Subject: Six-rotor crop-spraying drone, 16 litres

Hello,

We make field sprayers and sell them through farm dealers. Our customers have small, steep or wet fields that a tractor can't enter, and they want a battery-powered six-rotor spraying drone that carries 16 litres (16 kg) of liquid. We expect to sell 3,000 a year. Dealers do the repairs, so damaged parts must be easy to change.

One person has to manage it. With batteries and an empty tank it must stay under 25 kg. Packed for the road it must fit into 1.2 x 1.1 m and 0.75 m of height, and packing and unpacking must need no tools.

It must fly on the pack our dealers already stock, as many as you need: 12 cells, 44.4 V, 11 Ah, 206 x 91 x 66 mm, 2.7 kg, with a plug rated 60 A continuous and 120 A peak. With a full tank it should hover for nine minutes on four fifths of the charge, and have thrust of 1.6 times its loaded weight for gusts.

A full tank should be sprayed out within six minutes through the 110-degree flat-fan tips our dealers sell (0.76 l/min at 2.8 bar). The filler needs a clear opening of at least 90 mm, so that a canister can be emptied into it without a funnel. It lands on stubble, so apart from the landing gear nothing may hang lower than 120 mm above the ground.

It works in its own spray, pesticide and liquid fertiliser included, and is hosed down every evening.

The works cost, without batteries, should stay below 1,800 euros. Above that, our dealers can't compete with a contractor's price per hectare.

Kind regards

## Design

**Weight, current and the size of the rotors**

I aim for 22 kg dry, so 38 kg at take-off. That is 373 N, or 62 N a rotor in hover. One rotor may briefly run at full throttle to hold attitude, and I size each arm for 145 N.

Hover takes about 4,500 W, which is 101 A at 44.4 V. One pack would put all of that through a 60 A plug. Two in series would exceed what 12-cell speed controllers take. Three would bring the dry mass to 24.7 kg and leave nothing for growth. So two packs stand in parallel, at 51 A each.

The rotor is 762 mm across. Hover power falls as the diameter grows: with 610 mm rotors the hover time would drop from 10.4 to about 8.3 minutes. With 860 mm rotors, the same gap between tips and the same folding joints, the folded aircraft would measure about 1,176 x 1,152 mm, too wide. At 762 mm the rotors stand 824 mm from the centre and from each other, with 62 mm between tips.

Each rotor is driven directly by a bought frameless outrunner motor. Hover needs 2 N m against a rated 2.5, and full throttle 4.6 against a peak of 5. At 120 rpm per volt, 4,600 rpm take 38 V. A winding of 100 rpm per volt would stop at 4,440 even without load. Stator and two 12 x 24 x 6 bearings sit on a die-cast post, and the potted controller lies in the die-cast base below. The rotor cap has a closed crown against falling spray, with fan vanes under it that draw air past the coils.

**Folding six arms**

Arms that fold upward would put the motors 969 mm high. Folded downward, their bells would hang 6 mm above the truck bed, with the propellers outside. So the arms swing sideways about vertical pins 365 mm from the centre. After 112 degrees the rotor axes lie 485 mm from the centre. A folded arm crosses its neighbour's open position, so all six are first swung to about 80 degrees and then home.

In flight each joint carries up to 145 N x 0.459 m = 67 N m. An over-centre latch would take that on one side and loosen as it wears. I use a union nut instead: an aluminium sleeve that seats on a cone of the inner hinge half and screws onto the outer half. It draws two square faces together, so the pin is unloaded in flight. About four turns by hand free it, and it then slides back along the inner tube. An O-ring squeezed at its mouth keeps it from working loose.

The hinge halves are moulded in glass-filled nylon, which gives fork, thread and clamp collar without machining beyond the reamed pivot. The inner half's shank sees 69.5 N m / 3,108 mm³ = 22 MPa at full throttle.

Carbon tube would suit the arms, but the cost aim decides for aluminium. The inner tube, 40 x 37 mm in 6061, has 53 MPa at the body's socket (145 N x 619 mm / 1,683 mm³). The outer, 35 x 33 mm in 7075, has 64 MPa at the hinge collar (145 N x 388 mm / 883 mm³) and weighs about 116 g. Cost also decides for moulded nylon blades. They fold on shoulder bolts between two aluminium plates and can be changed singly.

**A body that is also the electrics box**

Two cut plates with tube clamps between them would make a simple centre, but they leave the wiring in the spray and need a separate box. I mould one ribbed body in glass-filled nylon, 394 mm across the arm flats, with walls 50 mm high and a well in the middle for the distribution board. Six radial cores would make a costly tool, so the socket cells are cored from below and then bored through their ribs to 40.2 mm. A painted ABS canopy on a foam gasket covers it.

Two power leads and a signal pair run inside each arm. Conical grommets grip them at both ends, with 36 mm of slack for the 24 mm that folding takes. The controllers' supply has no fuse that could stop a rotor in flight. Each pack's own protection board cuts a short, and pulling both plugs isolates the aircraft. In flight such a cut would stop all six rotors, so it must still be worked out whether a fuse in each drive's lead can clear a short first without blowing at full throttle.

**Tank, batteries and spray**

The tank hangs between the legs. With the packs on the canopy, the satellite antenna would have to rise above them to about 745 mm, right at the height limit. They lie in a tray on the tank instead, under the body, and slide out to the rear once the plugs are pulled and two straps opened.

The tank is HDPE, for the chemicals, and rotationally moulded, since that tool is cheap at 3,000 a year. All its threaded inserts are blind, so no screw can leak, and the weight of tank and packs presses the inserts that carry them onto their flanges. The filler stands on the nose, with its opening just ahead of the body. So wide a cap varies too much in shrinkage for a moulded thread, so its thread is cut; the small outlet cap's is moulded.

Three tips would need 7.0 minutes for 16 litres; four need 5.3. A boom would have to fold as well, so the nozzles hang under the two side motors and the two rear ones. A short silicone tube at the top lets each rod give way. Main hose is 8 mm and branches 6 mm. The branches tied along the arms pass under the fold pivot, so folding doesn't pull on them.

**Assembly and repair**

Drives and arms are built on the bench. The arms are pushed into the body and held by four screws each. The tank gets its pump, brackets, legs and skids, and goes under the body as one unit. Hoses, deck, canopy and propellers follow, and the batteries come last. A dealer changes a blade with two hex keys. A whole arm needs the canopy and deck taken off, its grommet and leads freed in the well, its root cap loosened and four screws taken out; a spraying arm's hose comes off too.

**Against the brief**

- 16 litres: I estimate 16 to 17; to be confirmed by filling the first tank.
- Under 25 kg: not shown yet. 22 kg is my aim, and wires and hoses may add 0.8 kg; all pieces, with the changes named below, must be added up and the first aircraft weighed. Whether one person can lift and fold it has to be tried.
- 1.2 x 1.1 x 0.75 m packed: met, at 1,060 x 970 x 668 mm.
- No tools: met for sleeves and blades. Nothing latches a folded arm, so six hook-and-loop straps come with the aircraft, and for the road each ties a folded arm to the neighbouring joint that it passes.
- Dealers' packs: met in size; two side by side take 183 mm of the tray's 204 mm. With cells at 3.3 V, hover on a full tank takes 51 A x 44.4 V / 39.6 V = 57 A a plug against 60 A continuous, which is close enough to need measuring.
- Nine minutes' hover: met by calculation, at 17.6 Ah / 101.4 A = 10.4 minutes, or 10.1 with 0.8 kg more.
- Thrust of 1.6 times the weight: to be tested; by calculation it takes about 103 A a plug. The flight controller caps total thrust there, at 1.6 x 373 N = 597 N, since 1.8 times would draw some 122 A against the 120 A peak rating. With the cells down to 3.3 V each, even 1.6 times is 103 A x 44.4 V / 39.6 V = 115 A, so the current in each plug must be measured on nearly empty packs. With 0.8 kg more the cap must rise to 609 N, which then takes about 119 A; if a plug passes 120 A, weight must come off.
- Six minutes' spraying: 5.3 at 2.8 bar at the tips; hose losses are to be tested. The nozzles stand 412 mm apart at the sides but 824 mm across the middle, so the evenness of the pattern needs a test too.
- 90 mm filler: met, at 106 mm.
- 120 mm of ground clearance: met; the outlet elbow is lowest, at 135 mm.
- Easy repair: met for a blade, which takes four screws and two bolts; missed for a whole arm, since canopy and deck must come off first. The leads must get a plug just inside the outer tube's tip, so that the drive comes off at its clamp and the tube then slides off over the leads, with the body shut; the slack to draw the plug out has to be worked out.
- Spray and hosing: to be tested.
- 1,800 euros: not costed; the parts list must be priced for 3,000 a year before release. Aluminium tubes, moulded blades and the one-piece body serve it.

Two weak spots remain, both in nylon. At full throttle a blade pulls 3.1 kN (79 g at 170 mm from the shaft, 482 rad/s), which presses on its bolt with 3,100 / (8 x 6.2) = 62 MPa. I also estimate 67 MPa in the slit collar that grips the outer tube. Both need fatigue tests on parts that have taken up moisture. A break would throw a blade or drop the aircraft, so the blade must get a metal bush in a wider root, with the O-ring's groove moved outward and the hub's spacers inward so that it still folds, and the collar a thicker wall, both sized for the fatigue strength of moist nylon; that adds weight and makes the collar harder to clamp. None of this, nor the plugs in the arms, nor the six straps for the road, is in the model below yet, and it can't be released until blade and collar are settled.

design.py (build123d, millimetres) builds the pieces and their assembly, and ends with product, the parts list, where each made piece names the folder of its shop programs. Part 1 of 4:

FILE: design.py
"""Six-rotor crop sprayer with a 16 litre tank and folding arms. The nose points to -x."""

import functools
import itertools
import math

from build123d import *


DRAFT = 1
RIB_DRAFT = 0.6
CAST_DRAFT, CAST_ROUND = 3, 1.2
M3_CLEAR, M4_CLEAR, M5_CLEAR = 3.4, 4.5, 5.5
M3_WASHER, WIDE_WASHER = (7, 3.2, 0.5), (12, 4.3, 1.6)  # ISO 7089 M3; DIN 7349 M4
LEAD_IN = 0.6  # at the mouth of a tube's seat
INSERT_HOLE = 4  # M3 heat-set insert
PILOT = 2.3  # ST2.9 thread-forming screw
NUT_POCKET, NUT_SUNK = 5.7, 2  # ISO 10511 M3, across flats
EAR_HALF = 5.5  # over the ears of a slit clamp
RIVET_D, RIVET_HEAD, RIVET_SINK, RIVET_LONG, RIVET_GRIP = 5, 5.8, 6.7, 7.5, 2.5  # M3 rivet nut, sunk under a tube's skin
RIVET_SUNK = (RIVET_SINK - RIVET_HEAD) / 2

# Coarse threads of sleeves and caps, which are worked by hand
LEAD = 4
THREAD_PLAY, THREAD_SET = 0.3, 0.1  # across the thread; along it, onto the loaded flank
VEE_FORM, NECK_FORM = (1.5, 2.8, 30), (1.3, 1.8, 0)  # the groove's depth, its width at the crest, its flank angle
RUN_OUT_D, RUN_OUT_WIDE, RUN_OUT_DEEP = 10, 2.4, 1.5  # a two-part rotational mould frees no thread, so the tank's are routed
RIB_HIGH, RIB_FLANK, ROOT_CAP_PLAY, OUTLET_PLAY = 1, 15, 0.5, 0.3  # the small caps' moulded threads are as high and as steep as strips off a core
FILLER_GROOVE, FILLER_THREAD, FILLER_RELIEF = 2.5, 12, (8.5, 11, 16.2)  # so wide a cap needs a deeper thread than strips, so it is cut
CAP_DEEP, CAP_RIB, CAP_TURNS, NECK_TURNS = 17, 2, 3, 5

# Rotor layout
ROTOR_R = 824
ARM_Z = 510
ARM_ANGLES = (30, 90, 150, 210, 270, 330)
SPRAY_ARMS = (30, 90, 270, 330)
ROTOR_PHASE = {30: 31, 90: 112, 150: 132, 210: 31, 270: 60, 330: 60}

# Centre body, about the plane of the arms
BODY_HALF = 25
BODY_FLAT = 197
BODY_WALL = 3.4
BODY_CORNER, TOOTH_HIGH = 10, 4
GRILLE_SLOTS, GRILLE_PITCH, GRILLE_WIDE, GRILLE_HIGH, GRILLE_DEEP = 11, 8, 5, 16, 1  # blind slots low on nose and tail
SPRUE_D = 5.6  # its stub under the well
BODY_WEB = 2.6
ARM_FLAT_ENDS = (-48, 30)
BODY_FLANK = [(141, 127), (129, 148), (86, 165), (54, BODY_FLAT)]
WELL_FLAT, WELL_WALL = 100, 3  # the well of the power board
RIB = 2.2
RING_RIBS = (122, 146, 170)
LONG_RIBS, FLANK_RIB = (-36, -13, 0, 13, 36), 56
SOCKET_D, ROOT_CAP_D, ROOT_CAP_LONG = 47, 54, 16
SOCKET_END, SOCKET_BORE, SOCKET_SHELL = 205, 40.2, 45
ROOT_SEAL, ROOT_SEAL_LONG = (45, 39), 3.2  # squeezed by a fifth between cap and arm, and fills 83% of its room
ROOT_CAP_DEEP, ROOT_CAP_TURNS = 13, 2
LEAD_WAY = 33  # takes the same grommet as the outer arm's end
BOOT_FLANGE, BOOT_LONG, BOOT_GRIP, BOOT_BORE = 1.5, 24, 6, 9  # conical grommet that seals and grips an arm's leads
ROOT_SCREWS = (RING_RIBS[0], RING_RIBS[2])
BOSS_D = 8
POST_R, POST_TOP = 182, 48
DECK_SCREW_R = 121
DECK_FLAT, DECK_T, DECK_SLOT_R = 112, 1.5, 88
BOARD_FLAT, BOARD_T, BOARD_Z = 66, 2, -14
BOARD_SCREWS = [(67, a) for a in (60, 120, 240, 300)]  # radius, angle
LEAD_X, LEAD_Y, LEAD_PITCH, LEAD_HOLE = 57, 6, 11, 4.4  # each pack's pair of leads on the board
SIGNAL_HEADER = ("M3", "M2", "PUMP", "M1", "M6", "M5", "M4", "GND")
FLOOR_PORTS = [(92, a) for a in (0, 60, 240)]  # radius, angle
PORT_D, MAIN_BORE, PUMP_BORE = 25, 15, 5.6  # each grommet closes on its leads
MOUNT_HIGH = 11  # the main leads' tie mount
SENSOR_BORES = [(2.4, 4), (2.6, -4)]  # diameter and x of the flow meter's and the radar's
WHIP_AT, WHIP_ANGLE = (70, -181, 8), -45
LAMP_Z = 10
BLANK_SCREWS, BLANK_Z = 28, 9

# Canopy, from its rim
CANOPY_Z = 536
CANOPY_WALL, CANOPY_ROUND = 2, 4
CANOPY_CLEAR, CANOPY_WELL = 4.5, 9  # room for the unequal shrinkage of canopy and body
SKIRT_DRAFT = 4
SHOULDER_TOP, SHOULDER_R = 53, 1400
HAUNCH_TOP = 63
HAUNCH = [(10, 90), (95, 150), (260, 150)]
SPINE_TOP, SPINE_X = 95, 20
SPINE_ALONG_R, SPINE_ACROSS_R = 540, 270
SPINE_HALF, SPINE_SIDE_R, SPINE_LEAN = 128, 440, 25
MAST_X, MAST_SEAT = 129, 86
MAST_D, MAST_HIGH, MAST_COLLAR, MAST_STUD = 6, 24, 11, 10
MAST_LEAD, MAST_PORT = 13, 11  # grommet beside the mast
GASKET_T = 1.5  # foam, squeezed to 1

# Arms and folding joints
INNER_D, INNER_BORE, INNER_FROM, INNER_LONG = 40, 37, 115, 230
OUTER_D, OUTER_BORE, OUTER_FROM, OUTER_TO = 35, 33, 381, 768
FOLD_R, FOLD_OFFSET, FOLD_RANGE = 365, 11, 112  # the pivot lies under the sleeve; folded, 1060 x 970 over the motors
TUBE_END, TUBE_SEAT = INNER_FROM + INNER_LONG - FOLD_R, OUTER_FROM - FOLD_R
SHANK_D, SHANK_LONG, SHANK_BORE = 36.8, 45, 28.6
ARM_RIVET_X, ARM_RIVET_D, ARM_RIVET_HEAD, ARM_RIVET_ANGLES = -38, 3.3, 5.3, (0, 90, 180, 270)  # flush, since the sleeve slides over them
BARREL_D, SHOULDER_ANGLE = 44.3, 30  # the sleeve seats on this cone and draws the halves together
HINGE_BORE, BORE_ROUND = 36, 0.8  # the leads run on rounded nylon, clear of the tubes' ends
KNUCKLE_R, KNUCKLE_PLAY, FORK_HALF, FORK_DEEP, FORK_PLAY = 7, 0.5, 12, 11.5, 0.2  # fork and tongue alone carry the unlocked arm
TONGUE_CHEEK, TONGUE_WALL, FORK_WALL = 3.5, 2.6, 3.5  # at the mouths of the pockets that core them out
TONGUE_RAMP, FORK_RAMP, FORK_RAMP_ANGLE = 6, 13, 9  # they lead the wires past tongue and fork
PIVOT_D, PIVOT_LONG, PIVOT_TIGHT, PIVOT_FREE, PIVOT_CORE = 6, 32, 5.97, 6.2, 5  # ISO 2338, tight in the fork
LOCK_D, LOCK_ROOT, LOCK_FROM, LOCK_TURNS, LOCK_RUN_OUT, LOCK_TRAVEL = 47, 1.1, 10, 6, 4.5, 52
SLEEVE_D, SLEEVE_FROM, SLEEVE_TO, SLEEVE_BORE = 52, -28, 30, 40.6
SLEEVE_FLUTES, SLEEVE_TIP, SLEEVE_TAPER = (0.8, 18), 43.5, 13
SLEEVE_RING, SLEEVE_RING_FITTED = (LOCK_D, 2.5), 2  # the sleeve's mouth squeezes this O-ring, which keeps it from working loose
COLLAR_D, COLLAR_END, COLLAR_FLANGE = 42, 71, 2.5
COLLAR_PEG_X, COLLAR_PAD, PEG_HOLE = 48, 22.3, 3.2  # the tips of two side screws enter the tube and set the rotor upright
COLLAR_EAR, COLLAR_SLIT, SLIT_LONG = (65.5, 24), 2.4, 16
SLIT_END_D, EAR_FOOT, COLLAR_LANDS = 5, (15, 14), 16  # the lift bears on the slit side: the slit ends in a round, and buttresses flank the screw

# Motors, from the rotor axis at the height of the arm
MOTOR_D = 89
BASE_DEEP, BASE_WALL = 21, 2.5
FIN_D, FIN_HIGH, FIN_T, FIN_X = 81, 4, 2.4, [6.25 * k for k in range(-4, 6)]
DRAIN_D, DRAINS = 3.4, [((FIN_X[-3] + FIN_X[-2]) / 2, y) for y in (-10, 10)]  # in the floor by the phase plug, between two fins
NECK_BORE, CLAMP_STOP = 31, -54
CLOCK_X, CLOCK_D = -70, 5  # a peg in the saddle enters the tube, and sets the rotor upright
CLAMP_D, CLAMP_FROM, CLAMP_TO, CLAMP_GAP = 41, -98, -51, 0.5
CLAMP_SCREWS = [(x, y) for x in (-88, -76) for y in (-23.5, 23.5)]
CLAMP_EAR, CLAMP_BANDS = 5, (-94, -82, -68, -59)
POST_SCREWS = [(x, y) for x in (-25, 25) for y in (-25, 25)]
LENS_X, LENS_D, LENS_HIGH = -42, 24, 10
FOOT_D, FOOT_SCREWS, FOOT_Z, FOOT_T, FOOT_LONG = 34, 13, -26, 3, 24
CARRIER_T, CARRIER_SPIGOT = 6, 83.6
STATOR_D, STATOR_BORE, STATOR_Z, STATOR_HIGH, STATOR_TEETH = 81, 30, 12, 20, 36
BEARING_D, BEARING_BORE, BEARING_W, BEARING_Z = 24, 12, 6, (3, 28)  # 6901
BEARING_SEAT, SLIDING_SEAT, SHAFT_D = BEARING_D - 0.01, BEARING_D + 0.025, BEARING_BORE + 0.005  # M7 below, where the lift is taken; F6 above; k5
WAVE_SPRING = (23.7, 20, 1)  # sets the upper bearing to 40 N of preload at any length of the spacer; retaining compound then keeps it from creeping
STATOR_GRIP, POST_RELIEF = 12, 29.8  # the stator is tight on the post only between the bearings
BEARING_SPACER = (15, 12.2, BEARING_Z[1] - BEARING_Z[0] - BEARING_W)  # between the inner rings
YOKE_BORE, YOKE_Z, YOKE_HIGH, YOKE_EDGE, MAGNETS, MAGNET_CAGE = 86, 9, 27, 0.3, 42, 2
CAP_TOP, CROWN_D, CROWN_T, RIM_BORE, RIM_T = 45, 79, 3, 81, 2
VANES, VANE_FROM, VANE_T, VANE_HIGH = 16, 20, 2.6, 5.5  # they draw 3 litres of air a second in under the yoke, past the coils and out under the crown
SHAFT_HEAD, SHAFT_HEAD_T, SHAFT_TAP, SHAFT_DRILL = 15, 2, 11, 15
SHOULDER_BORE, COIL_END = 21, 3
PHASE_AT, PHASE_HOLE, PHASE_BORE = (-5, 25), 12.5, 10.5  # way of the motor's three leads
CONTROLLER_PLAN, CONTROLLER_HIGH = [(-28, 14), (-28, -17), (-17, -17), (-17, -35), (5, -35), (5, 14)], 15
PHASE_SOCKET = (5, -9.5, 6)  # MR60

# Propellers: each lifts 62 N at 3000 rpm with 2 N m, and 145 N at 4600 rpm with 4.6 N m; a blade then pulls 3 kN
HUB_W, LOWER_HUB_T, UPPER_HUB_T, HUB_GAP = 30, 8, 4, 8
HUB_SCREWS = [(x, y) for x in (-20, 20) for y in (-9, 9)]
CENTRE_SCREWS = [(x, y) for x in (-9.5, 9.5) for y in (-9, 9)]
BLADE_PIVOT, BLADE_RANGE = 39, 95
BLADE_BOLT, BOLT_THREAD, BOLT_PILOT = 8, 6, 2  # the shoulder stands in both plates, so the thread takes no shear
ROOT_D, ROOT_T, ROOT_LONG, ROOT_BLEND = 30, 6.2, 15, 16  # as thick as can be moulded solid
BLADE_EDGE, BLADE_CAMBER = 0.9, 0.03
SHIM_T = 0.8
BLADE_RING, BLADE_RING_FITTED = (12, 2.5), 2  # O-ring that presses the washers
ROOT_PLAY = HUB_GAP - ROOT_T - 2 * SHIM_T
SPACER_D = 6
# The solid neck and a slight arch, by which the pull offsets the lift, keep a blade to 21 MPa in hover and 40 at full throttle
# from the pivot, leading edge ahead, chord, pitch angle, thickness, height of the leading edge, fullness from aerofoil (0) to flat oval (1)
BLADE_ROWS = [(12, 14.5, 29, 0, 5.9, 0, 1), (30, 15.5, 33, 8, 6.1, 2, 0.75), (55, 21, 51, 15, 6, 5, 0.15), (90, 26, 68, 16.5, 5.4, 7, 0), (130, 26, 66, 14, 4.6, 6.8, 0),
              (175, 23, 58, 11.5, 4, 5.6, 0), (220, 20, 50, 9.5, 3.4, 4.4, 0), (265, 16, 41, 8, 2.8, 3.2, 0), (305, 11, 32, 7, 2.3, 2.1, 0), (328, 6, 24, 6.5, 2, 1.4, 0), (342, -1, 13, 6.5, 1.6, 1, 0)]

# Landing gear
LEG_D, LEG_BORE = 20, 17
LEG_X, LEG_SPLAY = 65, 20
TRACK, SKID_Z, SKID_LONG = 620, 15, 488
LEG_LONG, LEG_STOP = 478, 8
LUG_D, LUG_PAD = 25, 13.5
TEE_HIGH, TEE_LONG, TEE_SCREW = 41, 27, 30
GRIP_D, GRIP_LONG, GRIP_END = 30, 122, 6
FLANGE_T, FLANGE_SCREWS = 4, [(x, y) for x in (-18, 18) for y in (-17, 7)]
LEG_SOCKET_LONG, LEG_SOCKET_SCREW, GUSSET_X = 40, 28, 11
LEG_SEAT, LEG_CORE, SEAT_LANDS = LEG_D + 0.1, LEG_D - 0.2, 8  # over the lands of a moulded seat; the core of a reamed one
BRACKET_AT, BRACKET_HIGH, BRACKET_SCREWS, BRACKET_EAR = 326, 32, (-8, 8), 17
TAB_T, TAB_Y, TAB_HALF, TAB_WEB, TAB_FILLET = 5, 168, 13, (21, 30), 3

# Tank, in the aircraft's frame
TANK_WALL, TANK_ROUND = 3, 12
BELT_Z, TANK_TOP, TRAY_Z, KEEL_Z = 286, 390, 366, 194
PUMP_BED, TANK_HALF, TANK_REAR = 216, 184, 204
TANK_SIDE = [(-174, KEEL_Z), (-45, KEEL_Z), (45, PUMP_BED), (152, PUMP_BED), (TANK_REAR, BELT_Z), (178, TANK_TOP), (-182, TANK_TOP), (-214, BELT_Z)]
TANK_END = [(-72, KEEL_Z - 4), (72, KEEL_Z - 4), (TANK_HALF, BELT_Z), (148, TANK_TOP + 4), (-148, TANK_TOP + 4), (-TANK_HALF, BELT_Z)]
TANK_CORNERS = [(45, 214, 21, 48), (135, 217, 19, 36)]  # direction, distance at the belt, lean above it and below it
NOSE_X, NOSE_HALF = -246, 75
NOSE_BACK, NOSE_ROUND, CHIN_Z, CHIN_SLOPE = -152, 6, 301, 34
RECESS_DRAFT, TRIM = 12, 6
LEDGE_Z, LEDGE_Y, LEDGE_LONG, DENT_AT = 304, 160, 92, 195
FILLER_Z, FILLER_TILT = 388, 7
NECK_D, NECK_HIGH = 112, 26
CAP_D, CAP_WALL, RING_HIGH = 122, 3, 10
CAP_HIGH = CAP_DEEP + CAP_WALL
SEAL_T, SEAL_FITTED = 2, 1.6
FILLER_SEAL, FILLER_SEAL_T = (NECK_D - 1.5, 102), 2.5  # closed-cell foam, squeezed by a third with 60 N
CAP_SEAT = NECK_HIGH + SEAL_FITTED
TETHER_R, TETHER_W, TETHER_T, TETHER_EYE, VENT_STEM = 66, 14, 1.5, 4, 8
VENT_TOP, VENT_BARB, VENT_TAIL, VENT_VALVE = 5, 11, 5, 5  # the valve, pushed in last, keeps the barb spread
RING_D, RING_SLIT, RING_EARS, RING_WINDOW = 117, 7, 15, (28, 4)
STRAINER_D, STRAINER_FLANGE, STRAINER_SEAT = 26, 33, 1  # its flange lies under the gasket
OUTLET_BOSS, ELBOW_THREAD = 11, 12
OUTLET_DROP = 19
TRAY_HALF, TRAY_FROM, TRAY_WALL_END = 102, -128, 118
OUTLET_X, OUTLET_D, OUTLET_LONG = -96, 42, 20
OUTLET_SEAL = (OUTLET_D + 0.7, STRAINER_D - 1)
INSERT_D, MOUNT_INSERT_D, INSERT_FLANGE, INSERT_DEEP = 6, 9, 2, 8  # all blind: the wall closes over them
SPARE_D, SPARE_DEEP, POCKET_SPARE = 4.5, 3.5, 1  # each pocket is deeper than its insert
PLATE_T, PLATE_HALF, PLATE_SCREWS = 2, 94, [(x, y) for x in (-116, 112) for y in (-60, 60)]
TANK_CLEAR, PLATE_CLEAR = 5.8, 7.5  # holes over the inserts, wide for the scatter in the tank's shrinkage
PUMP_X, PUMP_Z, PUMP_D, PUMP_SCREWS = 88, 180, 54, [(x, y) for x in (74, 134) for y in (-36, 36)]
PUMP_PORT_X, PUMP_PORT_Y, PUMP_POSTS = 25, 33, [(x, y) for x in (4, 36) for y in (-15, 15)]
POST_THREAD, BARB_LONG = 8, 15
STUB_D, STUB_BORE, STUB_LONG, STUB_HELD = 12, 9, 25, 16  # clear hose from each barb to its push-in fitting
STUB_BEND, STUB_ROLL, STUB_FITTING, FITTING_ARM = 27, 20, 20, 21
RADAR_AT, RADAR_BOX, RADAR_LIP, RADAR_SCREWS = (-94, -50), (88, 44, 25), 6, 36
SPARE_INSERTS = [(y, z) for y in (-42, 42) for z in (240, 270, 305, 350)]
TOP_INSERTS = [(x, side * y) for side in (1, -1) for x, y in ((-154, 72), (-80, 127), (80, 127))]
GAUGE_X, GAUGE_D, GAUGE_HIGH = 144, 40, 4

# Batteries
PACK = (206, 91, 66)
PACK_X, PACK_END = -5, 8
STRAP_X, STRAP_W, STRAP_T = 57, 20, 1.5
PLUG_X, PLUG_Y, PLUG_Z, PLUG_LEAN, PLUG_LONG = 190, 24, 416, 22, 24

# Avionics on the deck: size, place, and sockets as (x, y, pins)
CONTROLLER = (72, 46, 18), (-20, 0), {"motors": (-36, 0, 8), "flow": (-24, -23, 3), "radar": (-8, -23, 4), "power": (16, -23, 6), "radio": (20, 23, 3), "satellite": (0, 23, 6), "lamp": (-20, 23, 4)}
POWER_MODULE = (54, 34, 14), (48, -26), {"out": (-18, -17, 6)}
RECEIVER = (46, 30, 12), (46, 26), {"out": (-14, 15, 3)}

# Spray gear
ROD_D, ROD_BORE, ROD_TOP, ROD_LONG = 15, 13, 452, 142
ROOT_TUBE_D, ROOT_TUBE_TOP, ROOT_TUBE_LONG = 21, 478, 43
ROOT_TUBE_BORE, FOOT_BARB, KEY_HOLE, KEY_HOLE_DOWN = 13.5, 16.5, 6, 8  # what the silicone grips by
NOZZLE_TIP_Z, NOZZLE_CAP_Z, VALVE_Z = 243, 269, 291
FEED_Z, FEED_ANGLE, FEED_LONG, FEED_HOLE = 413, 48, 36, 11
TEE_ARM, TEE_D, TEE_HOLE, REDUCER_LONG = 22, 14, 11, 38
TEE_BOSS = (RING_RIBS[2], LONG_RIBS[-1])
METER_AT, RISER_TEE_AT = 372, 480  # along the left rear leg
METER_D, METER_HALF, METER_OFFSET = 16, 26, 17
HOSE_TIES = (258, 470, 690)
MAIN_HOSE, BRANCH_HOSE = 8, 6


# Sketches and features that many pieces use

X, Y, Z = Vector(1, 0, 0), Vector(0, 1, 0), Vector(0, 0, 1)
UP, DOWN, ALONG_X, ALONG_Y = Location(), Rot(180, 0, 0), Rot(0, 90, 0), Rot(-90, 0, 0)
CUT = Mode.SUBTRACT


def tan(degrees):
    return math.tan(math.radians(degrees))


def cos(degrees):
    return math.cos(math.radians(degrees))


def sin(degrees):
    return math.sin(math.radians(degrees))


def polar(radius, angle, z=0):
    return Vector(radius * cos(angle), radius * sin(angle), z)


def spot(place, *point):
    """A point of a placed piece."""
    return (place * Pos(*point)).position


def way(place, direction):
    """A direction of a placed piece."""
    return spot(place, direction) - place.position


def level(z):
    return Plane.XY.offset(z)


def both_sides(points):
    """The outline whose half on +y is given."""
    return [*points, *[(x, -y) for x, y in reversed(points) if y]]


def outline(points, plane=Plane.XY, radius=0):
    """Sketch: a polygon with rounded corners."""
    points = [tuple(p)[:2] for p in points]
    if sum(a[0] * b[1] - a[1] * b[0] for a, b in zip(points, points[1:] + points[:1])) < 0:
        points.reverse()
    with BuildSketch(plane) as sketch:
        Polygon(*points, align=None)
        if radius:
            fillet(sketch.vertices(), radius)
    return sketch.sketch


def oblong(x0, x1, y0, y1, plane=Plane.XY, radius=0):
    return outline([(x0, y0), (x1, y0), (x1, y1), (x0, y1)], plane, radius)


def hexagon(flat, plane=Plane.XY, radius=0):
    """Sketch: a hexagon with corners on x and its sides at flat from the middle."""
    return outline([polar(flat / cos(30), 60 * k) for k in range(6)], plane, radius)


def fluted(d, deep, count, plane=Plane.XY, land=0.4):
    """Sketch: a round grip with flutes."""
    with BuildSketch(plane) as sketch:
        Circle(d / 2)
        wide = math.pi * d / count * (1 - land)
        flute = (wide**2 / 4 + deep**2) / (2 * deep)
        with PolarLocations(d / 2 - deep + flute, count, start_angle=180 / count):
            Circle(flute, mode=CUT)
    return sketch.sketch


def inset(points, by):
    """An anticlockwise outline with each side moved inward."""
    points, moved = [Vector(*p) for p in points], []
    for a, b, c in zip(points[-1:] + points, points, points[1:] + points[:1]):
        u, v = Z.cross(b - a).normalized(), Z.cross(c - b).normalized()
        moved.append(b + (u + v) * (by / (1 + u.dot(v))))
    return moved


def cone(d, at, length, axis=Z, draft=0):
    """A round that narrows by draft along its axis."""
    plane = Plane(at, z_dir=axis)
    return Solid.make_cone(d / 2, d / 2 - length * tan(draft), length, plane) if draft else Solid.make_cylinder(d / 2, length, plane)


def peg(d, places, length, axis=Z, draft=0, mode=Mode.ADD):
    """Feature: a round boss at one place, or at each of a list."""
    add([cone(d, at, length, axis, draft) for at in (places if isinstance(places, list) else [places])], mode=mode)


def hole(d, places, length, axis=Z, draft=0):
    peg(d, places, length, axis, draft, CUT)


def turned(profile, at=(0, 0, 0), axis=Z, mode=Mode.ADD, radius=0):
    """Feature: a profile of (diameter, height) revolved about an axis."""
    across = Plane(at, z_dir=axis).x_dir
    revolve(outline([(d / 2, h) for d, h in profile], Plane(at, across, across.cross(Vector(axis))), radius), Axis(at, axis), mode=mode)


def block(x0, x1, y0, y1, z0, z1, radius=0, draft=0, mode=Mode.ADD):
    """Feature: a rounded rectangle drawn from z0 to z1, narrowing by draft."""
    pad(oblong(x0, x1, y0, y1, level(z0), radius), z1 - z0, draft, mode)


def prism(sketch, height, draft=0):
    """A sketch drawn along its normal, or against it, narrowing by draft."""
    face = sketch.faces()[0]
    if not draft:
        return Solid.extrude(face, face.normal_at() * height)
    plane = Plane(face.center(), z_dir=face.normal_at())
    with BuildPart() as part:
        extrude(plane.to_local_coords(face), abs(height), taper=draft)
    solid = part.solid()
    return plane.location * (solid if solid.center().Z * height > 0 else solid.mirror(Plane.XY))


def pad(sketch, height, draft=0, mode=Mode.ADD, both=False):
    """Feature: a drafted extrusion, to one side of its sketch or to both."""
    add([prism(sketch, h, draft) for h in ((height, -height) if both else (height,))], mode=mode)


def creases(solid, facing_up=-1):
    """The edges at which two faces meet at an angle, one of them facing upward by so much."""
    normals = {}
    for face in solid.faces():
        for edge in face.edges():
            normals.setdefault(edge, []).append(face.normal_at(edge @ 0.5))
    return [e for e, pair in normals.items() if len(pair) == 2 and pair[0].dot(pair[1]) < cos(6) and max(n.Z for n in pair) > facing_up]


def rib(a, b, high, thick=RIB):
    """A rib from a to b that thins toward both its edges."""
    a, b, tip = Vector(a), Vector(b), thick / 2 - high * tan(RIB_DRAFT)
    section = [(thick / 2, 0), (tip, high), (-tip, high), (-thick / 2, 0), (-tip, -high), (tip, -high)]
    return prism(outline(section, Plane(a, Z.cross(b - a), b - a)), (b - a).length)


def tube_seat(d, mouth, deep, axis, lands):
    """The room for a tube in a moulding: a drafted bore with straight lands that the tube bears on."""
    plane = Plane(mouth, z_dir=axis)
    with BuildPart() as part:
        peg(d + 0.2 + 2 * deep * tan(RIB_DRAFT), (0, 0, 0), deep, draft=RIB_DRAFT)
        for angle in [360 * (k + 0.5) / lands for k in range(lands)]:
            across = Plane((0, 0, 0), polar(1, angle), polar(1, angle - 90))
            pad(outline([(d / 2, 3), (d / 2 + 2, -1), (d / 2 + 2, deep), (d / 2, deep)], across), d / 40, mode=CUT, both=True)
    return plane.from_local_coords(part.solid())


def lead_in(d, mouth, axis):
    """The chamfer at the mouth of a seat."""
    return cone(d + 2 * LEAD_IN, mouth, 2 * LEAD_IN, axis, 45)


def cored_hole(d, mouth, deep, axis, seat=3):
    """The hole in a moulded boss: a short straight seat, and draft below it."""
    with BuildPart() as part:
        turned([(0, 0), (d, 0), (d, seat), (d - 2 * (deep - seat) * tan(RIB_DRAFT), deep), (0, deep)], mouth, axis)
    return part.solid()


def helix_turns(section, start, turns, place):
    """The turns of a coarse right-hand helix about the z of a place; section: (radius, width), from the inside outward."""
    with BuildPart() as turn:
        with BuildLine():
            Helix(LEAD, LEAD, section[0][0])
        sweep(outline(both_sides([(r, wide / 2) for r, wide in section]), Plane.XZ), is_frenet=True)
    return [place * Pos(0, 0, start + k * LEAD) * turn.solid() for k in range(turns)]


def thread_groove(d, form, start, turns, place):
    """The groove of an outside thread."""
    deep, wide, flank = form
    return helix_turns([(d / 2 + out, wide + 2 * out * tan(flank)) for out in (-deep, 0.2)], start, turns, place)


def cap_thread(d, form, play, deep, turns, mouth=UP):
    """Feature: a cap's drafted bore along the z of its mouth, with the moulded rib of its thread."""
    tip = play / 2 + (deep - CAP_RIB) * tan(DRAFT) - RIB_HIGH
    flanks = [(d / 2 + out, form[1] - 3 * THREAD_SET + 2 * out * tan(form[2] or RIB_FLANK)) for out in (tip + 0.1, tip + RIB_HIGH + 0.2)]
    hole(d + play + 2 * deep * tan(DRAFT), mouth.position, deep, way(mouth, Z), DRAFT)
    add(helix_turns([(d / 2 + tip, 0), *flanks], CAP_RIB, turns, mouth))


def cut_thread(d, form, root, start, turns, mouth=UP):
    """Feature: the groove of an inside thread, so wide at its root."""
    high, _, flank = form
    add(helix_turns([(d / 2 + THREAD_PLAY - deep, root + 2 * deep * tan(flank)) for deep in (high + 0.2, 0)], start, turns, mouth), mode=CUT)


def nut_bore(d, form):
    return d - 2 * (form[0] - THREAD_PLAY)


def nut_pocket(at, axis, deep):
    pad(hexagon(NUT_POCKET / 2, Plane(at, z_dir=axis)), deep, mode=CUT)


def sunk_holes(tube_d, holes, d, sink):
    """Feature: countersunk holes at (height, angle) in the wall of a tube along z."""
    drill = Solid.revolve(outline([(4, 0), (4, d / 2), ((tube_d - sink + d) / 2, d / 2), (tube_d / 2 + 1, sink / 2 + 1), (tube_d / 2 + 1, 0)], Plane.XZ).face(), 360, Axis.X)
    for z, angle in holes:
        add(Pos(0, 0, z) * Rot(0, 0, angle) * drill, mode=CUT)


def tube(d, bore, length, holes=()):
    """A length of tube along z, with holes for rivet nuts."""
    with BuildPart() as part:
        with BuildSketch():
            Circle(d / 2)
            Circle(bore / 2, mode=CUT)
        extrude(amount=length)
        sunk_holes(d, holes, RIVET_D, RIVET_SINK)
    return part.part


# Centre body and canopy

BODY_QUARTER = [*[tuple(spot(Rot(0, 0, 30), BODY_FLAT, y, 0))[:2] for y in ARM_FLAT_ENDS], *BODY_FLANK]
BODY_OUTLINE = both_sides([*BODY_QUARTER, *[(-x, y) for x, y in reversed(BODY_QUARTER)]])
BODY_END = BODY_QUARTER[0][0]
WELL_FLOOR = WELL_WALL - BODY_HALF
LEG_TOP_Y = TRACK / 2 - (ARM_Z - BODY_HALF - SKID_Z) * tan(LEG_SPLAY)
TEE_BOSSES = [tuple(spot(Rot(0, 0, -30 * side), TEE_BOSS[0], side * TEE_BOSS[1], 0))[:2] for side in (1, -1)]
MOUNT_BOSS = (RING_RIBS[0] / cos(30), 0)
TAIL_FACE, NOSE_FACE = (Rot(0, 0, turn) * Pos(BODY_END, 0, 0) * Rot(0, -DRAFT, 0) * Pos(0, 0, z) * Plane.YZ.location for turn, z in ((0, LAMP_Z), (180, BLANK_Z)))
WALL_HOLES = [(10, Vector(BODY_END, 0, LAMP_Z), -X), (6.5, Vector(WHIP_AT), -polar(1, WHIP_ANGLE)),
              *[(INSERT_HOLE, spot(NOSE_FACE, x, 0, 0), way(NOSE_FACE, -Z)) for x in (-BLANK_SCREWS, BLANK_SCREWS)]]
CANOPY_HOLES = [*[(CANOPY_CLEAR, polar(POST_R, a, ARM_Z + POST_TOP + CANOPY_WALL - CANOPY_Z)) for a in ARM_ANGLES],
                (MAST_D + 0.6, Vector(MAST_X, 0, MAST_SEAT)), (MAST_PORT, Vector(MAST_X - MAST_LEAD, MAST_LEAD, MAST_SEAT + 1))]
LEG_BOSSES = [(side * (x + u), side * (LEG_TOP_Y + v)) for side in (1, -1) for x in (-LEG_X, LEG_X) for u, v in FLANGE_SCREWS]


def body_plan(by=0, z=0):
    """Sketch: the body's outline, moved inward."""
    with BuildSketch(level(z)) as sketch:
        add(outline(BODY_OUTLINE, radius=BODY_CORNER))
        if by:
            offset(amount=-by)
    return sketch.sketch


def dome(top, by):
    """The flat crown of the canopy's shoulders."""
    return Solid.make_sphere(SHOULDER_R - by, Plane((SPINE_X, 0, top - SHOULDER_R), x_dir=-Z, z_dir=X))


@functools.cache
def canopy_form(by=0):
    """The canopy as a solid, or the room under it: skirt and shoulders, two haunches at the rear and the arched spine."""
    spine_axis = Axis((0, 0, SPINE_TOP - SPINE_ACROSS_R), X)
    skirt = prism(body_plan(by - by * tan(SKIRT_DRAFT), -by), SPINE_TOP + 5, SKIRT_DRAFT)
    with BuildPart() as haunches:
        pad(outline(inset(both_sides(HAUNCH)[::-1], by / cos(SPINE_LEAN)), level(SHOULDER_TOP / 2), 30 - by), HAUNCH_TOP - SHOULDER_TOP / 2 + 1, SPINE_LEAN)
        add(dome(HAUNCH_TOP, by), mode=Mode.INTERSECT)
    with BuildPart() as spine:
        with BuildSketch(level(spine_axis.position.Z)):
            with Locations((SPINE_X, SPINE_ACROSS_R - SPINE_ALONG_R)):
                Circle(SPINE_ALONG_R - by)
            Rectangle(SPINE_ALONG_R, SPINE_ALONG_R, align=(Align.CENTER, Align.MIN), mode=Mode.INTERSECT)
        revolve(axis=spine_axis, revolution_arc=180)
        for side in (1, -1):
            peg(2 * (SPINE_SIDE_R - by / cos(SPINE_LEAN)), (SPINE_X / 2, side * (SPINE_SIDE_R - SPINE_HALF), 5), SPINE_TOP, draft=SPINE_LEAN, mode=Mode.INTERSECT)
        fillet([e for e in spine.edges() if e.length > BODY_FLAT and e.center().Z > SHOULDER_TOP], 2 * CANOPY_ROUND - by)
    tiers = []
    for crown in (dome(SHOULDER_TOP, by), haunches.solid(), spine.solid()):
        with BuildPart() as tier:
            add(skirt & crown)
            fillet(creases(tier.solid(), facing_up=0.7), CANOPY_ROUND - by)
        tiers.append(tier.solid())
    with BuildPart() as form:
        add(tiers)
        peg(22 - 2 * by, (MAST_X, 0, MAST_SEAT - 12), 12 - by, draft=10)
        hole(CANOPY_WELL + 2 * by, [polar(POST_R, a, ARM_Z + POST_TOP - CANOPY_Z + CANOPY_WALL - by) for a in ARM_ANGLES], SHOULDER_TOP, draft=-DRAFT)
    return form.part


def make_canopy():
    with BuildPart() as part:
        add(canopy_form())
        add(canopy_form(CANOPY_WALL), mode=CUT)
        add([cone(d, at + Z, 5 * CANOPY_WALL, -Z) for d, at in CANOPY_HOLES], mode=CUT)
    return part.part


def make_canopy_gasket():
    with BuildPart() as part:
        extrude(body_plan(0), GASKET_T)
        extrude(body_plan(BODY_WALL), GASKET_T, mode=CUT)
    return part.part


def well_room():
    return prism(hexagon(WELL_FLAT + BODY_HALF * tan(DRAFT), level(BODY_HALF), 6), WELL_FLOOR - BODY_HALF, DRAFT)


def body_sector():
    """One arm's socket with its grid of ribs and its screw bosses."""
    inner, middle, outer = RING_RIBS
    with BuildPart() as sector:
        add([
            *[rib((WELL_FLAT, y), (SOCKET_END, y), BODY_HALF) for y in LONG_RIBS],
            *[rib((middle, y), (SOCKET_END, y), BODY_HALF) for y in (-FLANK_RIB, FLANK_RIB)],
            *[rib((x, -x * tan(30)), (x, x * tan(30)), BODY_HALF) for x in (inner, middle)],
            rib((outer, -FLANK_RIB), (outer, FLANK_RIB), BODY_HALF),
            rib(polar(WELL_FLAT, 30), polar(middle / cos(30) + RIB, 30), BODY_HALF),
            cone(SOCKET_SHELL, (WELL_FLAT, 0, 0), SOCKET_END - WELL_FLAT, X),
            *[cone(BOSS_D, (x, 0, 0), BODY_HALF, up, RIB_DRAFT) for x in ROOT_SCREWS for up in (Z, -Z)],
            cone(BOSS_D + 1, polar(DECK_SCREW_R, 30), BODY_HALF, Z, RIB_DRAFT),
        ])
    return sector.solid()


def socket_cells():
    """The cells that core out one socket from below, up to its roof. No slide draws at 30 degrees, so the socket is bored through their ribs"""
    tip, half, roof = RIB / 2 - BODY_HALF * tan(RIB_DRAFT), INNER_D / 2 - 0.1, INNER_D - 0.4
    xs = [WELL_FLAT + WELL_WALL - tip, *RING_RIBS, BODY_FLAT - tip, SOCKET_END + 5]
    ys = [-half - tip, *LONG_RIBS[1:-1], half + tip]
    with BuildPart() as cells:
        add([prism(oblong(x0 + tip, x1 - tip, y0 + tip, y1 - tip, level(-BODY_HALF)), 2 * BODY_HALF, RIB_DRAFT)
             for x0, x1 in itertools.pairwise(xs) for y0, y1 in itertools.pairwise(ys)])
        add(prism(oblong(0, 2 * SOCKET_END, -SOCKET_D, SOCKET_D), SOCKET_D) - cone(roof, (0, 0, 0), 2 * SOCKET_END, X), mode=CUT)
        hole(BOSS_D - RIB + 2 * tip, [(x, 0, -BODY_HALF) for x in ROOT_SCREWS], 2 * BODY_HALF, draft=-RIB_DRAFT)
    return cells.solids()


def flank_teeth():
    """The row of teeth along the lower edge of each flank."""
    places = [Plane(a + (b - a) * (k + 1) / 4 - Z * BODY_HALF, b - a, Z) for a, b in itertools.pairwise(inset(BODY_OUTLINE, BODY_WALL / 2)[3:6]) for k in range(3)]
    teeth = [prism(oblong(-3.5, 3.5, -1, 1, place), -TOOTH_HIGH, 3) for place in places]
    teeth += [tooth.mirror(Plane.XZ) for tooth in teeth]
    return teeth + [tooth.mirror(Plane.YZ) for tooth in teeth]


def grille_slots():
    """The row of blind slots along the lower edge of nose and tail."""
    skin = BODY_END - BODY_HALF * tan(DRAFT)
    middles = [(k - (GRILLE_SLOTS - 1) / 2) * GRILLE_PITCH for k in range(GRILLE_SLOTS)]
    slots = [prism(oblong(skin - GRILLE_DEEP, skin + 3, y - GRILLE_WIDE / 2, y + GRILLE_WIDE / 2, level(-BODY_HALF)), GRILLE_HIGH, DRAFT) for y in middles]
    return slots + [slot.mirror(Plane.YZ) for slot in slots]


def make_body(machined=True):
    with BuildPart() as wall:
        pad(body_plan(), BODY_HALF, DRAFT, both=True)
        for z in (BODY_HALF, -BODY_HALF):
            pad(body_plan(BODY_WALL - BODY_HALF * tan(DRAFT), z), -z, DRAFT, CUT)
    with BuildPart() as spigot:
        peg(SOCKET_D, (BODY_FLAT - 1, 0, 0), SOCKET_END - BODY_FLAT + 1, X)
        add(thread_groove(SOCKET_D, VEE_FORM, BODY_FLAT + CAP_RIB - 2 * LEAD - THREAD_SET, 4, ALONG_X), mode=CUT)
    with BuildPart() as part:
        sector = body_sector()
        add([sector.rotate(Axis.Z, a) for a in ARM_ANGLES])
        extrude(body_plan(BODY_WALL / 2), BODY_HALF + 1, both=True, mode=Mode.INTERSECT)
        add([
            wall.solid(),
            *flank_teeth(),
            cone(SPRUE_D, (0, 0, -BODY_HALF), TOOTH_HIGH, -Z, DRAFT),
            prism(body_plan(BODY_WALL / 2, -BODY_WEB / 2), BODY_WEB),
            *[prism(hexagon(WELL_FLAT + WELL_WALL), z, DRAFT) for z in (BODY_HALF, -BODY_HALF)],
            *[spigot.solid().rotate(Axis.Z, a) for a in ARM_ANGLES],
            *[cone(BOSS_D + 1, polar(POST_R, a), POST_TOP, Z, RIB_DRAFT) for a in ARM_ANGLES],
            *[cone(BOSS_D + 0.5, at, BODY_HALF, -Z, RIB_DRAFT) for at in [*LEG_BOSSES, *TEE_BOSSES, MOUNT_BOSS]],
        ])
        add([
            well_room(),
            *grille_slots(),
            *[cell.rotate(Axis.Z, a) for cell in socket_cells() for a in ARM_ANGLES],
            *[cone(M3_CLEAR - 0.2, polar(x, a), BODY_HALF, up, -RIB_DRAFT) for x in ROOT_SCREWS for a in ARM_ANGLES for up in (Z, -Z)],
            *[cored_hole(INSERT_HOLE, polar(POST_R, a, POST_TOP), POST_TOP - SOCKET_SHELL / 2 + 0.5, -Z) for a in ARM_ANGLES],
            *[cored_hole(INSERT_HOLE, polar(DECK_SCREW_R, a + 30, BODY_HALF), BODY_HALF - BODY_WEB / 2, -Z) for a in ARM_ANGLES],
            *[cored_hole(INSERT_HOLE, (x, y, -BODY_HALF), BODY_HALF - BODY_WEB, Z) for x, y in LEG_BOSSES],
            *[cored_hole(PILOT, (x, y, -BODY_HALF), BODY_HALF - BODY_WEB, Z, seat=8) for x, y in [*TEE_BOSSES, MOUNT_BOSS]],
            *[cone(PORT_D, polar(r, a, WELL_FLOOR + 1), WELL_WALL + 2, -Z) for r, a in FLOOR_PORTS],
        ], mode=CUT)
        if machined:
            add([
                *[cone(SOCKET_BORE, polar(INNER_FROM, a), SOCKET_END - INNER_FROM, polar(1, a)) for a in ARM_ANGLES],
                *[lead_in(SOCKET_BORE, polar(SOCKET_END, a), -polar(1, a)) for a in ARM_ANGLES],
                *[cone(LEAD_WAY, polar(INNER_FROM + 1, a), INNER_FROM - WELL_FLAT + 3, -polar(1, a)) for a in ARM_ANGLES],
                *[cone(d, at - along, BODY_WALL + 3, along) for d, at, along in WALL_HOLES],
            ], mode=CUT)
        seats = [polar(r, a, WELL_FLOOR) for r, a in BOARD_SCREWS]
        add([cone(6.5, at, BOARD_Z - WELL_FLOOR, Z, DRAFT).cut(cone(PILOT, at, BOARD_Z - WELL_FLOOR)) for at in seats])
    return part.part


def make_nose_blank():
    """Covers the place of the optional camera."""
    with BuildPart() as part:
        pad(outline([(-38, 13), (38, 13), (30, -13), (-30, -13)], radius=4), 2.5, 10)
        hole(3.2, [(x, 0, 0) for x in (-BLANK_SCREWS, BLANK_SCREWS)], 3)
    return part.part


def make_deck():
    with BuildPart() as part:
        extrude(hexagon(DECK_FLAT, radius=10), DECK_T)
        hole(M3_CLEAR, [polar(DECK_SCREW_R, a + 30) for a in ARM_ANGLES], DECK_T)
        with BuildSketch():
            with PolarLocations(DECK_SLOT_R, 6):
                SlotOverall(46, 24, rotation=90)
        extrude(amount=DECK_T, mode=CUT)
    return part.part


def make_power_board():
    with BuildPart() as part:
        extrude(hexagon(BOARD_FLAT), BOARD_T)
        hole(3.2, [polar(r, a) for r, a in BOARD_SCREWS], BOARD_T)
        hole(LEAD_HOLE, [(LEAD_X + x / 2, y, 0) for x in (-LEAD_PITCH, LEAD_PITCH) for y in (-LEAD_Y, LEAD_Y)], BOARD_T)
    return part.part


def make_mast():
    with BuildPart() as part:
        turned([(0, -MAST_STUD), (MAST_D, -MAST_STUD), (MAST_D, 0), (MAST_COLLAR, 0), (MAST_COLLAR, 2), (MAST_D, 4), (MAST_D, MAST_HIGH + MAST_STUD), (0, MAST_HIGH + MAST_STUD)])
    return part.part


# Arms and folding joints: x runs outward along the arm, from the fold's pivot

INNER_HOLES = [(x - INNER_FROM, a) for x in ROOT_SCREWS for a in (0, 180)]
SHANK_HOLES = [(FOLD_R + ARM_RIVET_X - INNER_FROM, a) for a in ARM_RIVET_ANGLES]
OUTER_HOLES = [*[(PEG_HOLE, COLLAR_PEG_X - TUBE_SEAT, a) for a in (90, 270)], (CLOCK_D + 0.1, ROTOR_R + CLOCK_X - OUTER_FROM, 0)]
SHANK_END, FLANGE_X, SLEEVE_LONG = TUBE_END - SHANK_LONG, SLEEVE_TO + SLEEVE_RING_FITTED, SLEEVE_TO - SLEEVE_FROM
PIVOT = Vector(0, FOLD_OFFSET)
SLEEVE_MOUTH = Pos(SLEEVE_TO, 0, 0) * Rot(0, -90, 0)
SLEEVE_SEAT = [(d, SLEEVE_TO - TUBE_END - (d - INNER_D) / 2 * tan(SHOULDER_ANGLE)) for d in (nut_bore(LOCK_D, VEE_FORM), SLEEVE_BORE)]
SLEEVE_INSIDE = [(LOCK_D + 1.2, 0), (LOCK_D + 0.7, 0.25), (LOCK_D + 0.7, LOCK_RUN_OUT), (SLEEVE_SEAT[0][0], LOCK_RUN_OUT + 1), *SLEEVE_SEAT, (SLEEVE_BORE, SLEEVE_LONG)]


def make_inner_arm():
    with BuildPart() as part:
        add(tube(INNER_D, INNER_BORE, INNER_LONG, INNER_HOLES))
        sunk_holes(INNER_D, SHANK_HOLES, ARM_RIVET_D, ARM_RIVET_HEAD)
    return part.part


def make_outer_arm():
    """z runs outward, x downward."""
    with BuildPart() as part:
        add(tube(OUTER_D, OUTER_BORE, OUTER_TO - OUTER_FROM))
        add([cone(d, (0, 0, z), OUTER_D, polar(1, a)) for d, z, a in OUTER_HOLES], mode=CUT)
    return part.part


def make_root_cap():
    with BuildPart() as part:
        pad(fluted(ROOT_CAP_D, 0.8, 30), ROOT_CAP_LONG, RIB_DRAFT)
        turned([(ROOT_CAP_D + 1, ROOT_CAP_LONG - 3), (ROOT_CAP_D + 1, ROOT_CAP_LONG), (ROOT_CAP_D - 5, ROOT_CAP_LONG)], mode=CUT)
        hole(INNER_D + 0.3, (0, 0, ROOT_CAP_DEEP), ROOT_CAP_LONG - ROOT_CAP_DEEP, draft=DRAFT)
        add(lead_in(INNER_D + 0.3, (0, 0, ROOT_CAP_LONG), -Z), mode=CUT)
        hole(ROOT_SEAL[0] - 0.4, (0, 0, ROOT_CAP_DEEP), ROOT_CAP_DEEP, -Z, -DRAFT)
        cap_thread(SOCKET_D, VEE_FORM, ROOT_CAP_PLAY, ROOT_CAP_DEEP - ROOT_SEAL_LONG - 1, ROOT_CAP_TURNS)
    return part.part


def make_root_seal():
    return tube(*ROOT_SEAL, ROOT_SEAL_LONG)


def beyond_joint(side, notch=0):
    """All that lies past the face of the inner (-1) or outer (1) half: square behind the pivot, and mitred ahead of it, where the folded halves meet. The notch clears the fork."""
    far = 2 * LOCK_D
    corners = [(0, -far), (0, FOLD_OFFSET), (side * far * tan(FOLD_RANGE / 2), FOLD_OFFSET + far), (-side * far, FOLD_OFFSET + far), (-side * far, -far)]
    with BuildPart() as room:
        pad(outline(corners, level(-far)), 2 * far)
        if notch:
            swept = [PIVOT, PIVOT + polar(far, 180 - FOLD_RANGE), PIVOT + polar(far, 180 + 2 * DRAFT)]
            pad(outline(inset(swept, -notch), level(-far), notch), 2 * far)
    return room.solid()


def knuckle(side, long):
    """The round end about the pivot, and its root in the inner (-1) or outer (1) half."""
    flank = polar(KNUCKLE_R, 90 + side * RIB_DRAFT)
    root = both_sides([(flank.X, flank.Y), (flank.X + side * long, flank.Y + long * tan(RIB_DRAFT))])
    with BuildPart() as part:
        with BuildSketch():
            with Locations(PIVOT):
                Circle(KNUCKLE_R)
                add(outline(root))
        extrude(amount=BARREL_D, both=True)
    return part.solid()


def fork_gap(half, x0, x1):
    """A slab across the pivot, so thick there, that thins from x0 to x1."""
    lean = math.copysign(tan(RIB_DRAFT), x0 - x1)
    return prism(outline(both_sides([(x, half + x * lean) for x in (x0, x1)]), Plane.XZ), -BARREL_D)


def hinge_mouth(side, throat, at):
    """The bore of one half, flaring from its throat to a chamfered mouth."""
    profile = [(0, at), (throat, at), (throat + 0.2, at - 0.8 * side), (HINGE_BORE - 0.6, at - 3 * side), (HINGE_BORE, BORE_ROUND * side), (HINGE_BORE + 2 * BORE_ROUND, 0), (HINGE_BORE + 2 * BORE_ROUND, -side), (0, -side)]
    with BuildPart() as room:
        turned(profile, axis=X)
    return room.solid()


def shank_core():
    return cone(SHANK_BORE, (TUBE_END + 1, 0, 0), SHANK_LONG + 1, -X, -1.5)


def rivet_core(angle):
    return cone(ARM_RIVET_D, (ARM_RIVET_X, 0, 0), SHANK_D / 2 + 1, way(Rot(angle, 0, 0), Z))

def fork_pockets():
    pocket = prism(oblong(TUBE_END + 5, 1 - KNUCKLE_R, FOLD_OFFSET - KNUCKLE_R + FORK_WALL, BARREL_D, level(BARREL_D / 2), 1.5), FORK_HALF + FORK_WALL - BARREL_D / 2, 2 * DRAFT)
    return [pocket, pocket.mirror(Plane.XY)]


def fork_ramp():
    return cone(SHANK_BORE, (TUBE_END + 1, 0, 0), FORK_RAMP, X, FORK_RAMP_ANGLE)


def pivot_cores():
    return [cone(PIVOT_CORE, PIVOT, LOCK_D / 2, up, -RIB_DRAFT) for up in (Z, -Z)]


def make_inner_hinge(reamed=True):
    """A shank in the inner tube, the shoulder that the sleeve pulls on, and the fork."""
    shoulder = TUBE_END + (BARREL_D - INNER_D) / 2 * tan(SHOULDER_ANGLE)
    barrel = cone(BARREL_D, (shoulder, 0, 0), BARREL_D, X) + cone(INNER_D, (TUBE_END + 1, 0, 0), 1, X)
    with BuildPart() as part:
        turned([(0, SHANK_END), (SHANK_D - 1.6, SHANK_END), (SHANK_D, SHANK_END + 2), (SHANK_D, TUBE_END), (INNER_D, TUBE_END), (BARREL_D, shoulder), (BARREL_D, 1), (0, 1)], axis=X)
        add([beyond_joint(-1), shank_core(), hinge_mouth(-1, SHANK_BORE, TUBE_END + 1)], mode=CUT)
        add((knuckle(-1, -TUBE_END) & barrel) - fork_gap(FORK_HALF, FORK_DEEP, TUBE_END))
        add([fork_gap(FORK_HALF, FORK_DEEP, -FORK_DEEP), fork_ramp(), *fork_pockets(), *[rivet_core(a) for a in ARM_RIVET_ANGLES]], mode=CUT)
        add(cone(PIVOT_TIGHT, PIVOT - Z * LOCK_D / 2, LOCK_D) if reamed else pivot_cores(), mode=CUT)
    return part.part


def collar_core():
    """The outer tube's seat, the pocket that hollows the tongue, and the ramp on its back."""
    half, flank = FORK_HALF - FORK_PLAY - TONGUE_CHEEK, FOLD_OFFSET - KNUCKLE_R
    pocket = ALONG_X * prism(oblong(-half, half, flank + TONGUE_WALL, LOCK_D / 2, level(TUBE_SEAT), 1.5), -1.5 - TUBE_SEAT, 3 * DRAFT)
    pocket &= cone(OUTER_D, (TUBE_SEAT, 0, 0), 2 * TUBE_SEAT, -X, 3)
    ramp = prism(outline([(TUBE_SEAT, flank - 2), (TUBE_SEAT, flank + TONGUE_RAMP), (TUBE_SEAT - TONGUE_RAMP - 1, flank - 1)], level(-FORK_HALF - 0.5)), 2 * FORK_HALF + 1)
    return tube_seat(OUTER_D + 0.1, (COLLAR_END, 0, 0), COLLAR_END - TUBE_SEAT, -X, COLLAR_LANDS) + [pocket, ramp]


def collar_pins(side):
    """The holes in one side of the collar: for an insert, for the clamp screw, and on -y for its nut."""
    x, z = COLLAR_EAR
    pins = [cone(INSERT_HOLE, (COLLAR_PEG_X, side * COLLAR_PAD, 0), 6, -side * Y), cone(M3_CLEAR, (x, side * EAR_HALF, z), EAR_HALF - 1, -side * Y)]
    return pins + ([prism(hexagon(NUT_POCKET / 2, Plane((x, -EAR_HALF, z), X, Y)), NUT_SUNK)] if side < 0 else [])


def make_outer_hinge(reamed=True):
    """The tongue, the lock thread with the O-ring's flange, and the slit collar that clamps the outer tube."""
    ear_x, ear_z = COLLAR_EAR
    foot_y, foot_z = EAR_FOOT
    back, ear_top = FLANGE_X + COLLAR_FLANGE, ear_z + 4.5
    with BuildPart() as ears:
        pad(outline([(-foot_y, foot_z), (foot_y, foot_z), (EAR_HALF, ear_top), (-EAR_HALF, ear_top)], Plane.YZ), COLLAR_END)
        block(ear_x - 5, ear_x + 5, -COLLAR_D, COLLAR_D, foot_z, ear_top, draft=RIB_DRAFT, mode=Mode.INTERSECT)
        fillet(ears.edges().group_by(Axis.Z)[-1], 1.2)
    with BuildPart() as part:
        turned([(0, -1), (BARREL_D - 0.5, -1), (BARREL_D - 0.5, LOCK_FROM - 1.6), (LOCK_D, LOCK_FROM), (LOCK_D, FLANGE_X), (SLEEVE_D, FLANGE_X), (SLEEVE_D, back - 0.8),
                (COLLAR_D + 2, back), (COLLAR_D, back + 1), (COLLAR_D, COLLAR_END - 0.5), (COLLAR_D - 1, COLLAR_END), (0, COLLAR_END)], axis=X)
        add(thread_groove(LOCK_D, VEE_FORM, LEAD / 2 - THREAD_SET, LOCK_TURNS, SLEEVE_MOUTH), mode=CUT)
        add([beyond_joint(1, KNUCKLE_R + KNUCKLE_PLAY), hinge_mouth(1, OUTER_BORE - 0.4, TUBE_SEAT)], mode=CUT)
        add(knuckle(1, TUBE_SEAT + 1) & fork_gap(FORK_HALF - FORK_PLAY, TUBE_SEAT, -FORK_DEEP))
        add(ears.part)
        for side in (1, -1):
            peg(BOSS_D + 2, (COLLAR_PEG_X, side * OUTER_D / 2, 0), COLLAR_PAD - OUTER_D / 2, side * Y, 10)
            hole(7, (ear_x, side * EAR_HALF, ear_z), foot_y, side * Y)
        add([collar_core(), *collar_pins(1), *collar_pins(-1)], mode=CUT)
        block(COLLAR_END - SLIT_LONG, COLLAR_END + 2, -COLLAR_SLIT / 2, COLLAR_SLIT / 2, ear_z + 5, OUTER_BORE / 2, 1, RIB_DRAFT, CUT)
        hole(SLIT_END_D, (COLLAR_END - SLIT_LONG, 0, ear_top), ear_top - OUTER_BORE / 2, -Z, DRAFT)
        if reamed:
            hole(PIVOT_FREE, PIVOT - Z * LOCK_D / 2, LOCK_D)
    return part.part


def make_lock_sleeve():
    """A union nut, cut from a fluted extrusion; z runs inward along the arm, from its mouth."""
    with BuildPart() as part:
        extrude(fluted(SLEEVE_D, *SLEEVE_FLUTES), SLEEVE_LONG)
        turned([(SLEEVE_TIP, SLEEVE_LONG), (SLEEVE_D + 0.5, SLEEVE_LONG - SLEEVE_TAPER), (SLEEVE_D + 0.5, SLEEVE_LONG)], mode=CUT)
        turned([(0, 0), *SLEEVE_INSIDE, (0, SLEEVE_LONG)], mode=CUT)
        cut_thread(LOCK_D, VEE_FORM, LOCK_ROOT, 0, LOCK_TURNS)
    return part.part


# Motors: z is the rotor axis, from the height of the arm; the arm comes in from -x

FLOOR_Z = BASE_WALL - BASE_DEEP
YOKE_TOP = YOKE_Z + YOKE_HIGH
POST_END = BEARING_Z[1] + BEARING_W
SHAFT_END = BEARING_Z[0] + 0.5
COLUMN_SEAT = -7
SPRING_SEAT = BEARING_Z[1] - WAVE_SPRING[2]
RIM_TOP, CROWN_Z = YOKE_TOP + RIM_T, CAP_TOP - CROWN_T
BANDS = [p for x in CLAMP_BANDS for p in ((CLAMP_D, x - 2), (CLAMP_D + 2, x - 1.2), (CLAMP_D + 2, x + 1.2), (CLAMP_D, x + 2))]


def base_fins():
    """Cooling fins under the speed controller, with room for the four screws."""
    with BuildPart() as fins:
        for x in FIN_X:
            block(x - FIN_T / 2, x + FIN_T / 2, -FIN_D, FIN_D, -BASE_DEEP, -BASE_DEEP - FIN_HIGH, draft=5)
        peg(FIN_D, (0, 0, -BASE_DEEP), FIN_HIGH, -Z, 5, Mode.INTERSECT)
        for x, y in POST_SCREWS:
            block(x - FIN_T, x + FIN_T, y - math.copysign(5, y), 2 * y, -BASE_DEEP, -BASE_DEEP - FIN_HIGH, draft=-5, mode=CUT)
    return fins.solids()


def make_motor_base(machined=True):
    with BuildPart() as part:
        peg(MOTOR_D, (0, 0, 0), BASE_DEEP, -Z, 1.5)
        fillet(part.edges().sort_by(Axis.Z)[0], 3)
        turned([(0, CLAMP_FROM - 1), (CLAMP_D, CLAMP_FROM - 1), *BANDS, (CLAMP_D, CLAMP_STOP + 1), (CLAMP_D - 5, CLAMP_STOP + 5), (CLAMP_D - 5, -30), (0, -30)], axis=X)
        block(CLAMP_FROM, MOTOR_D, -MOTOR_D, MOTOR_D, 0, -CLAMP_D, draft=2, mode=Mode.INTERSECT)
        peg(LENS_D + 3, (LENS_X, 0, 0), BASE_DEEP, -Z, 1.5)
        pad(clamp_ears(0), -CLAMP_EAR - 1, 2)
        add(base_fins())
        peg(FOOT_D + 6, (0, 0, -BASE_DEEP), -FOOT_Z - BASE_DEEP, -Z, 30)
        hole(MOTOR_D - 2 * BASE_WALL, (0, 0, 0), -FLOOR_Z, -Z, 2.2)
        hole(LENS_D - 2, (LENS_X, 0, 0), -FLOOR_Z, -Z, CAST_DRAFT)
        hole(FOOT_D - 2, (0, 0, FLOOR_Z), -FOOT_Z - BASE_DEEP, -Z, 25)
        peg(BOSS_D, [(0, y, FOOT_Z + BASE_WALL) for y in (-FOOT_SCREWS, FOOT_SCREWS)], -FOOT_Z - BASE_DEEP, draft=5)
        turned([(0, CLAMP_FROM - 1), (OUTER_D, CLAMP_FROM - 1), (OUTER_D, CLAMP_STOP), (NECK_BORE, CLAMP_STOP), (NECK_BORE, -30), (0, -30)], axis=X, mode=CUT)
        turned([(0, -1), (CLOCK_D + 0.1, -1), (CLOCK_D - 0.1, 1.5), (CLOCK_D - 1.5, 2.2), (0, 2.2)], (CLOCK_X, 0, -OUTER_D / 2))
        peg(12, [(x, y, FLOOR_Z) for x, y in POST_SCREWS], COLUMN_SEAT + 3 - FLOOR_Z, draft=CAST_DRAFT)
        peg(8, [(x, y, COLUMN_SEAT) for x, y in POST_SCREWS], -COLUMN_SEAT, draft=CAST_DRAFT)
        for a in range(45, 360, 90):
            pad(oblong(36, 42.5, -4, 4, level(FLOOR_Z).rotated((0, 0, a))), COLUMN_SEAT + 2 - FLOOR_Z, CAST_DRAFT)
        hole(7.6, [(x, y, -BASE_DEEP) for x, y in POST_SCREWS], BASE_DEEP + COLUMN_SEAT, draft=CAST_DRAFT)
        hole(12, (LENS_X, 0, FLOOR_Z), BASE_WALL, -Z, 6)
        if machined:
            hole(M3_CLEAR, [(x, y, 0) for x, y in POST_SCREWS], BASE_DEEP, -Z)
            hole(DRAIN_D, [(x, y, FLOOR_Z) for x, y in DRAINS], BASE_WALL, -Z)
            hole(3, [(x, y, 0) for x, y in CLAMP_SCREWS], CLAMP_EAR + 1, -Z)
            hole(3, [(0, y, FOOT_Z) for y in (-FOOT_SCREWS, FOOT_SCREWS)], FLOOR_Z - FOOT_Z)
    return part.part


def clamp_ears(z):
    (x0, y0), (x1, y1) = CLAMP_SCREWS[0], CLAMP_SCREWS[-1]
    return oblong(x0 - 5, x1 + 5, y0 - 4.5, y1 + 4.5, level(z), 4)
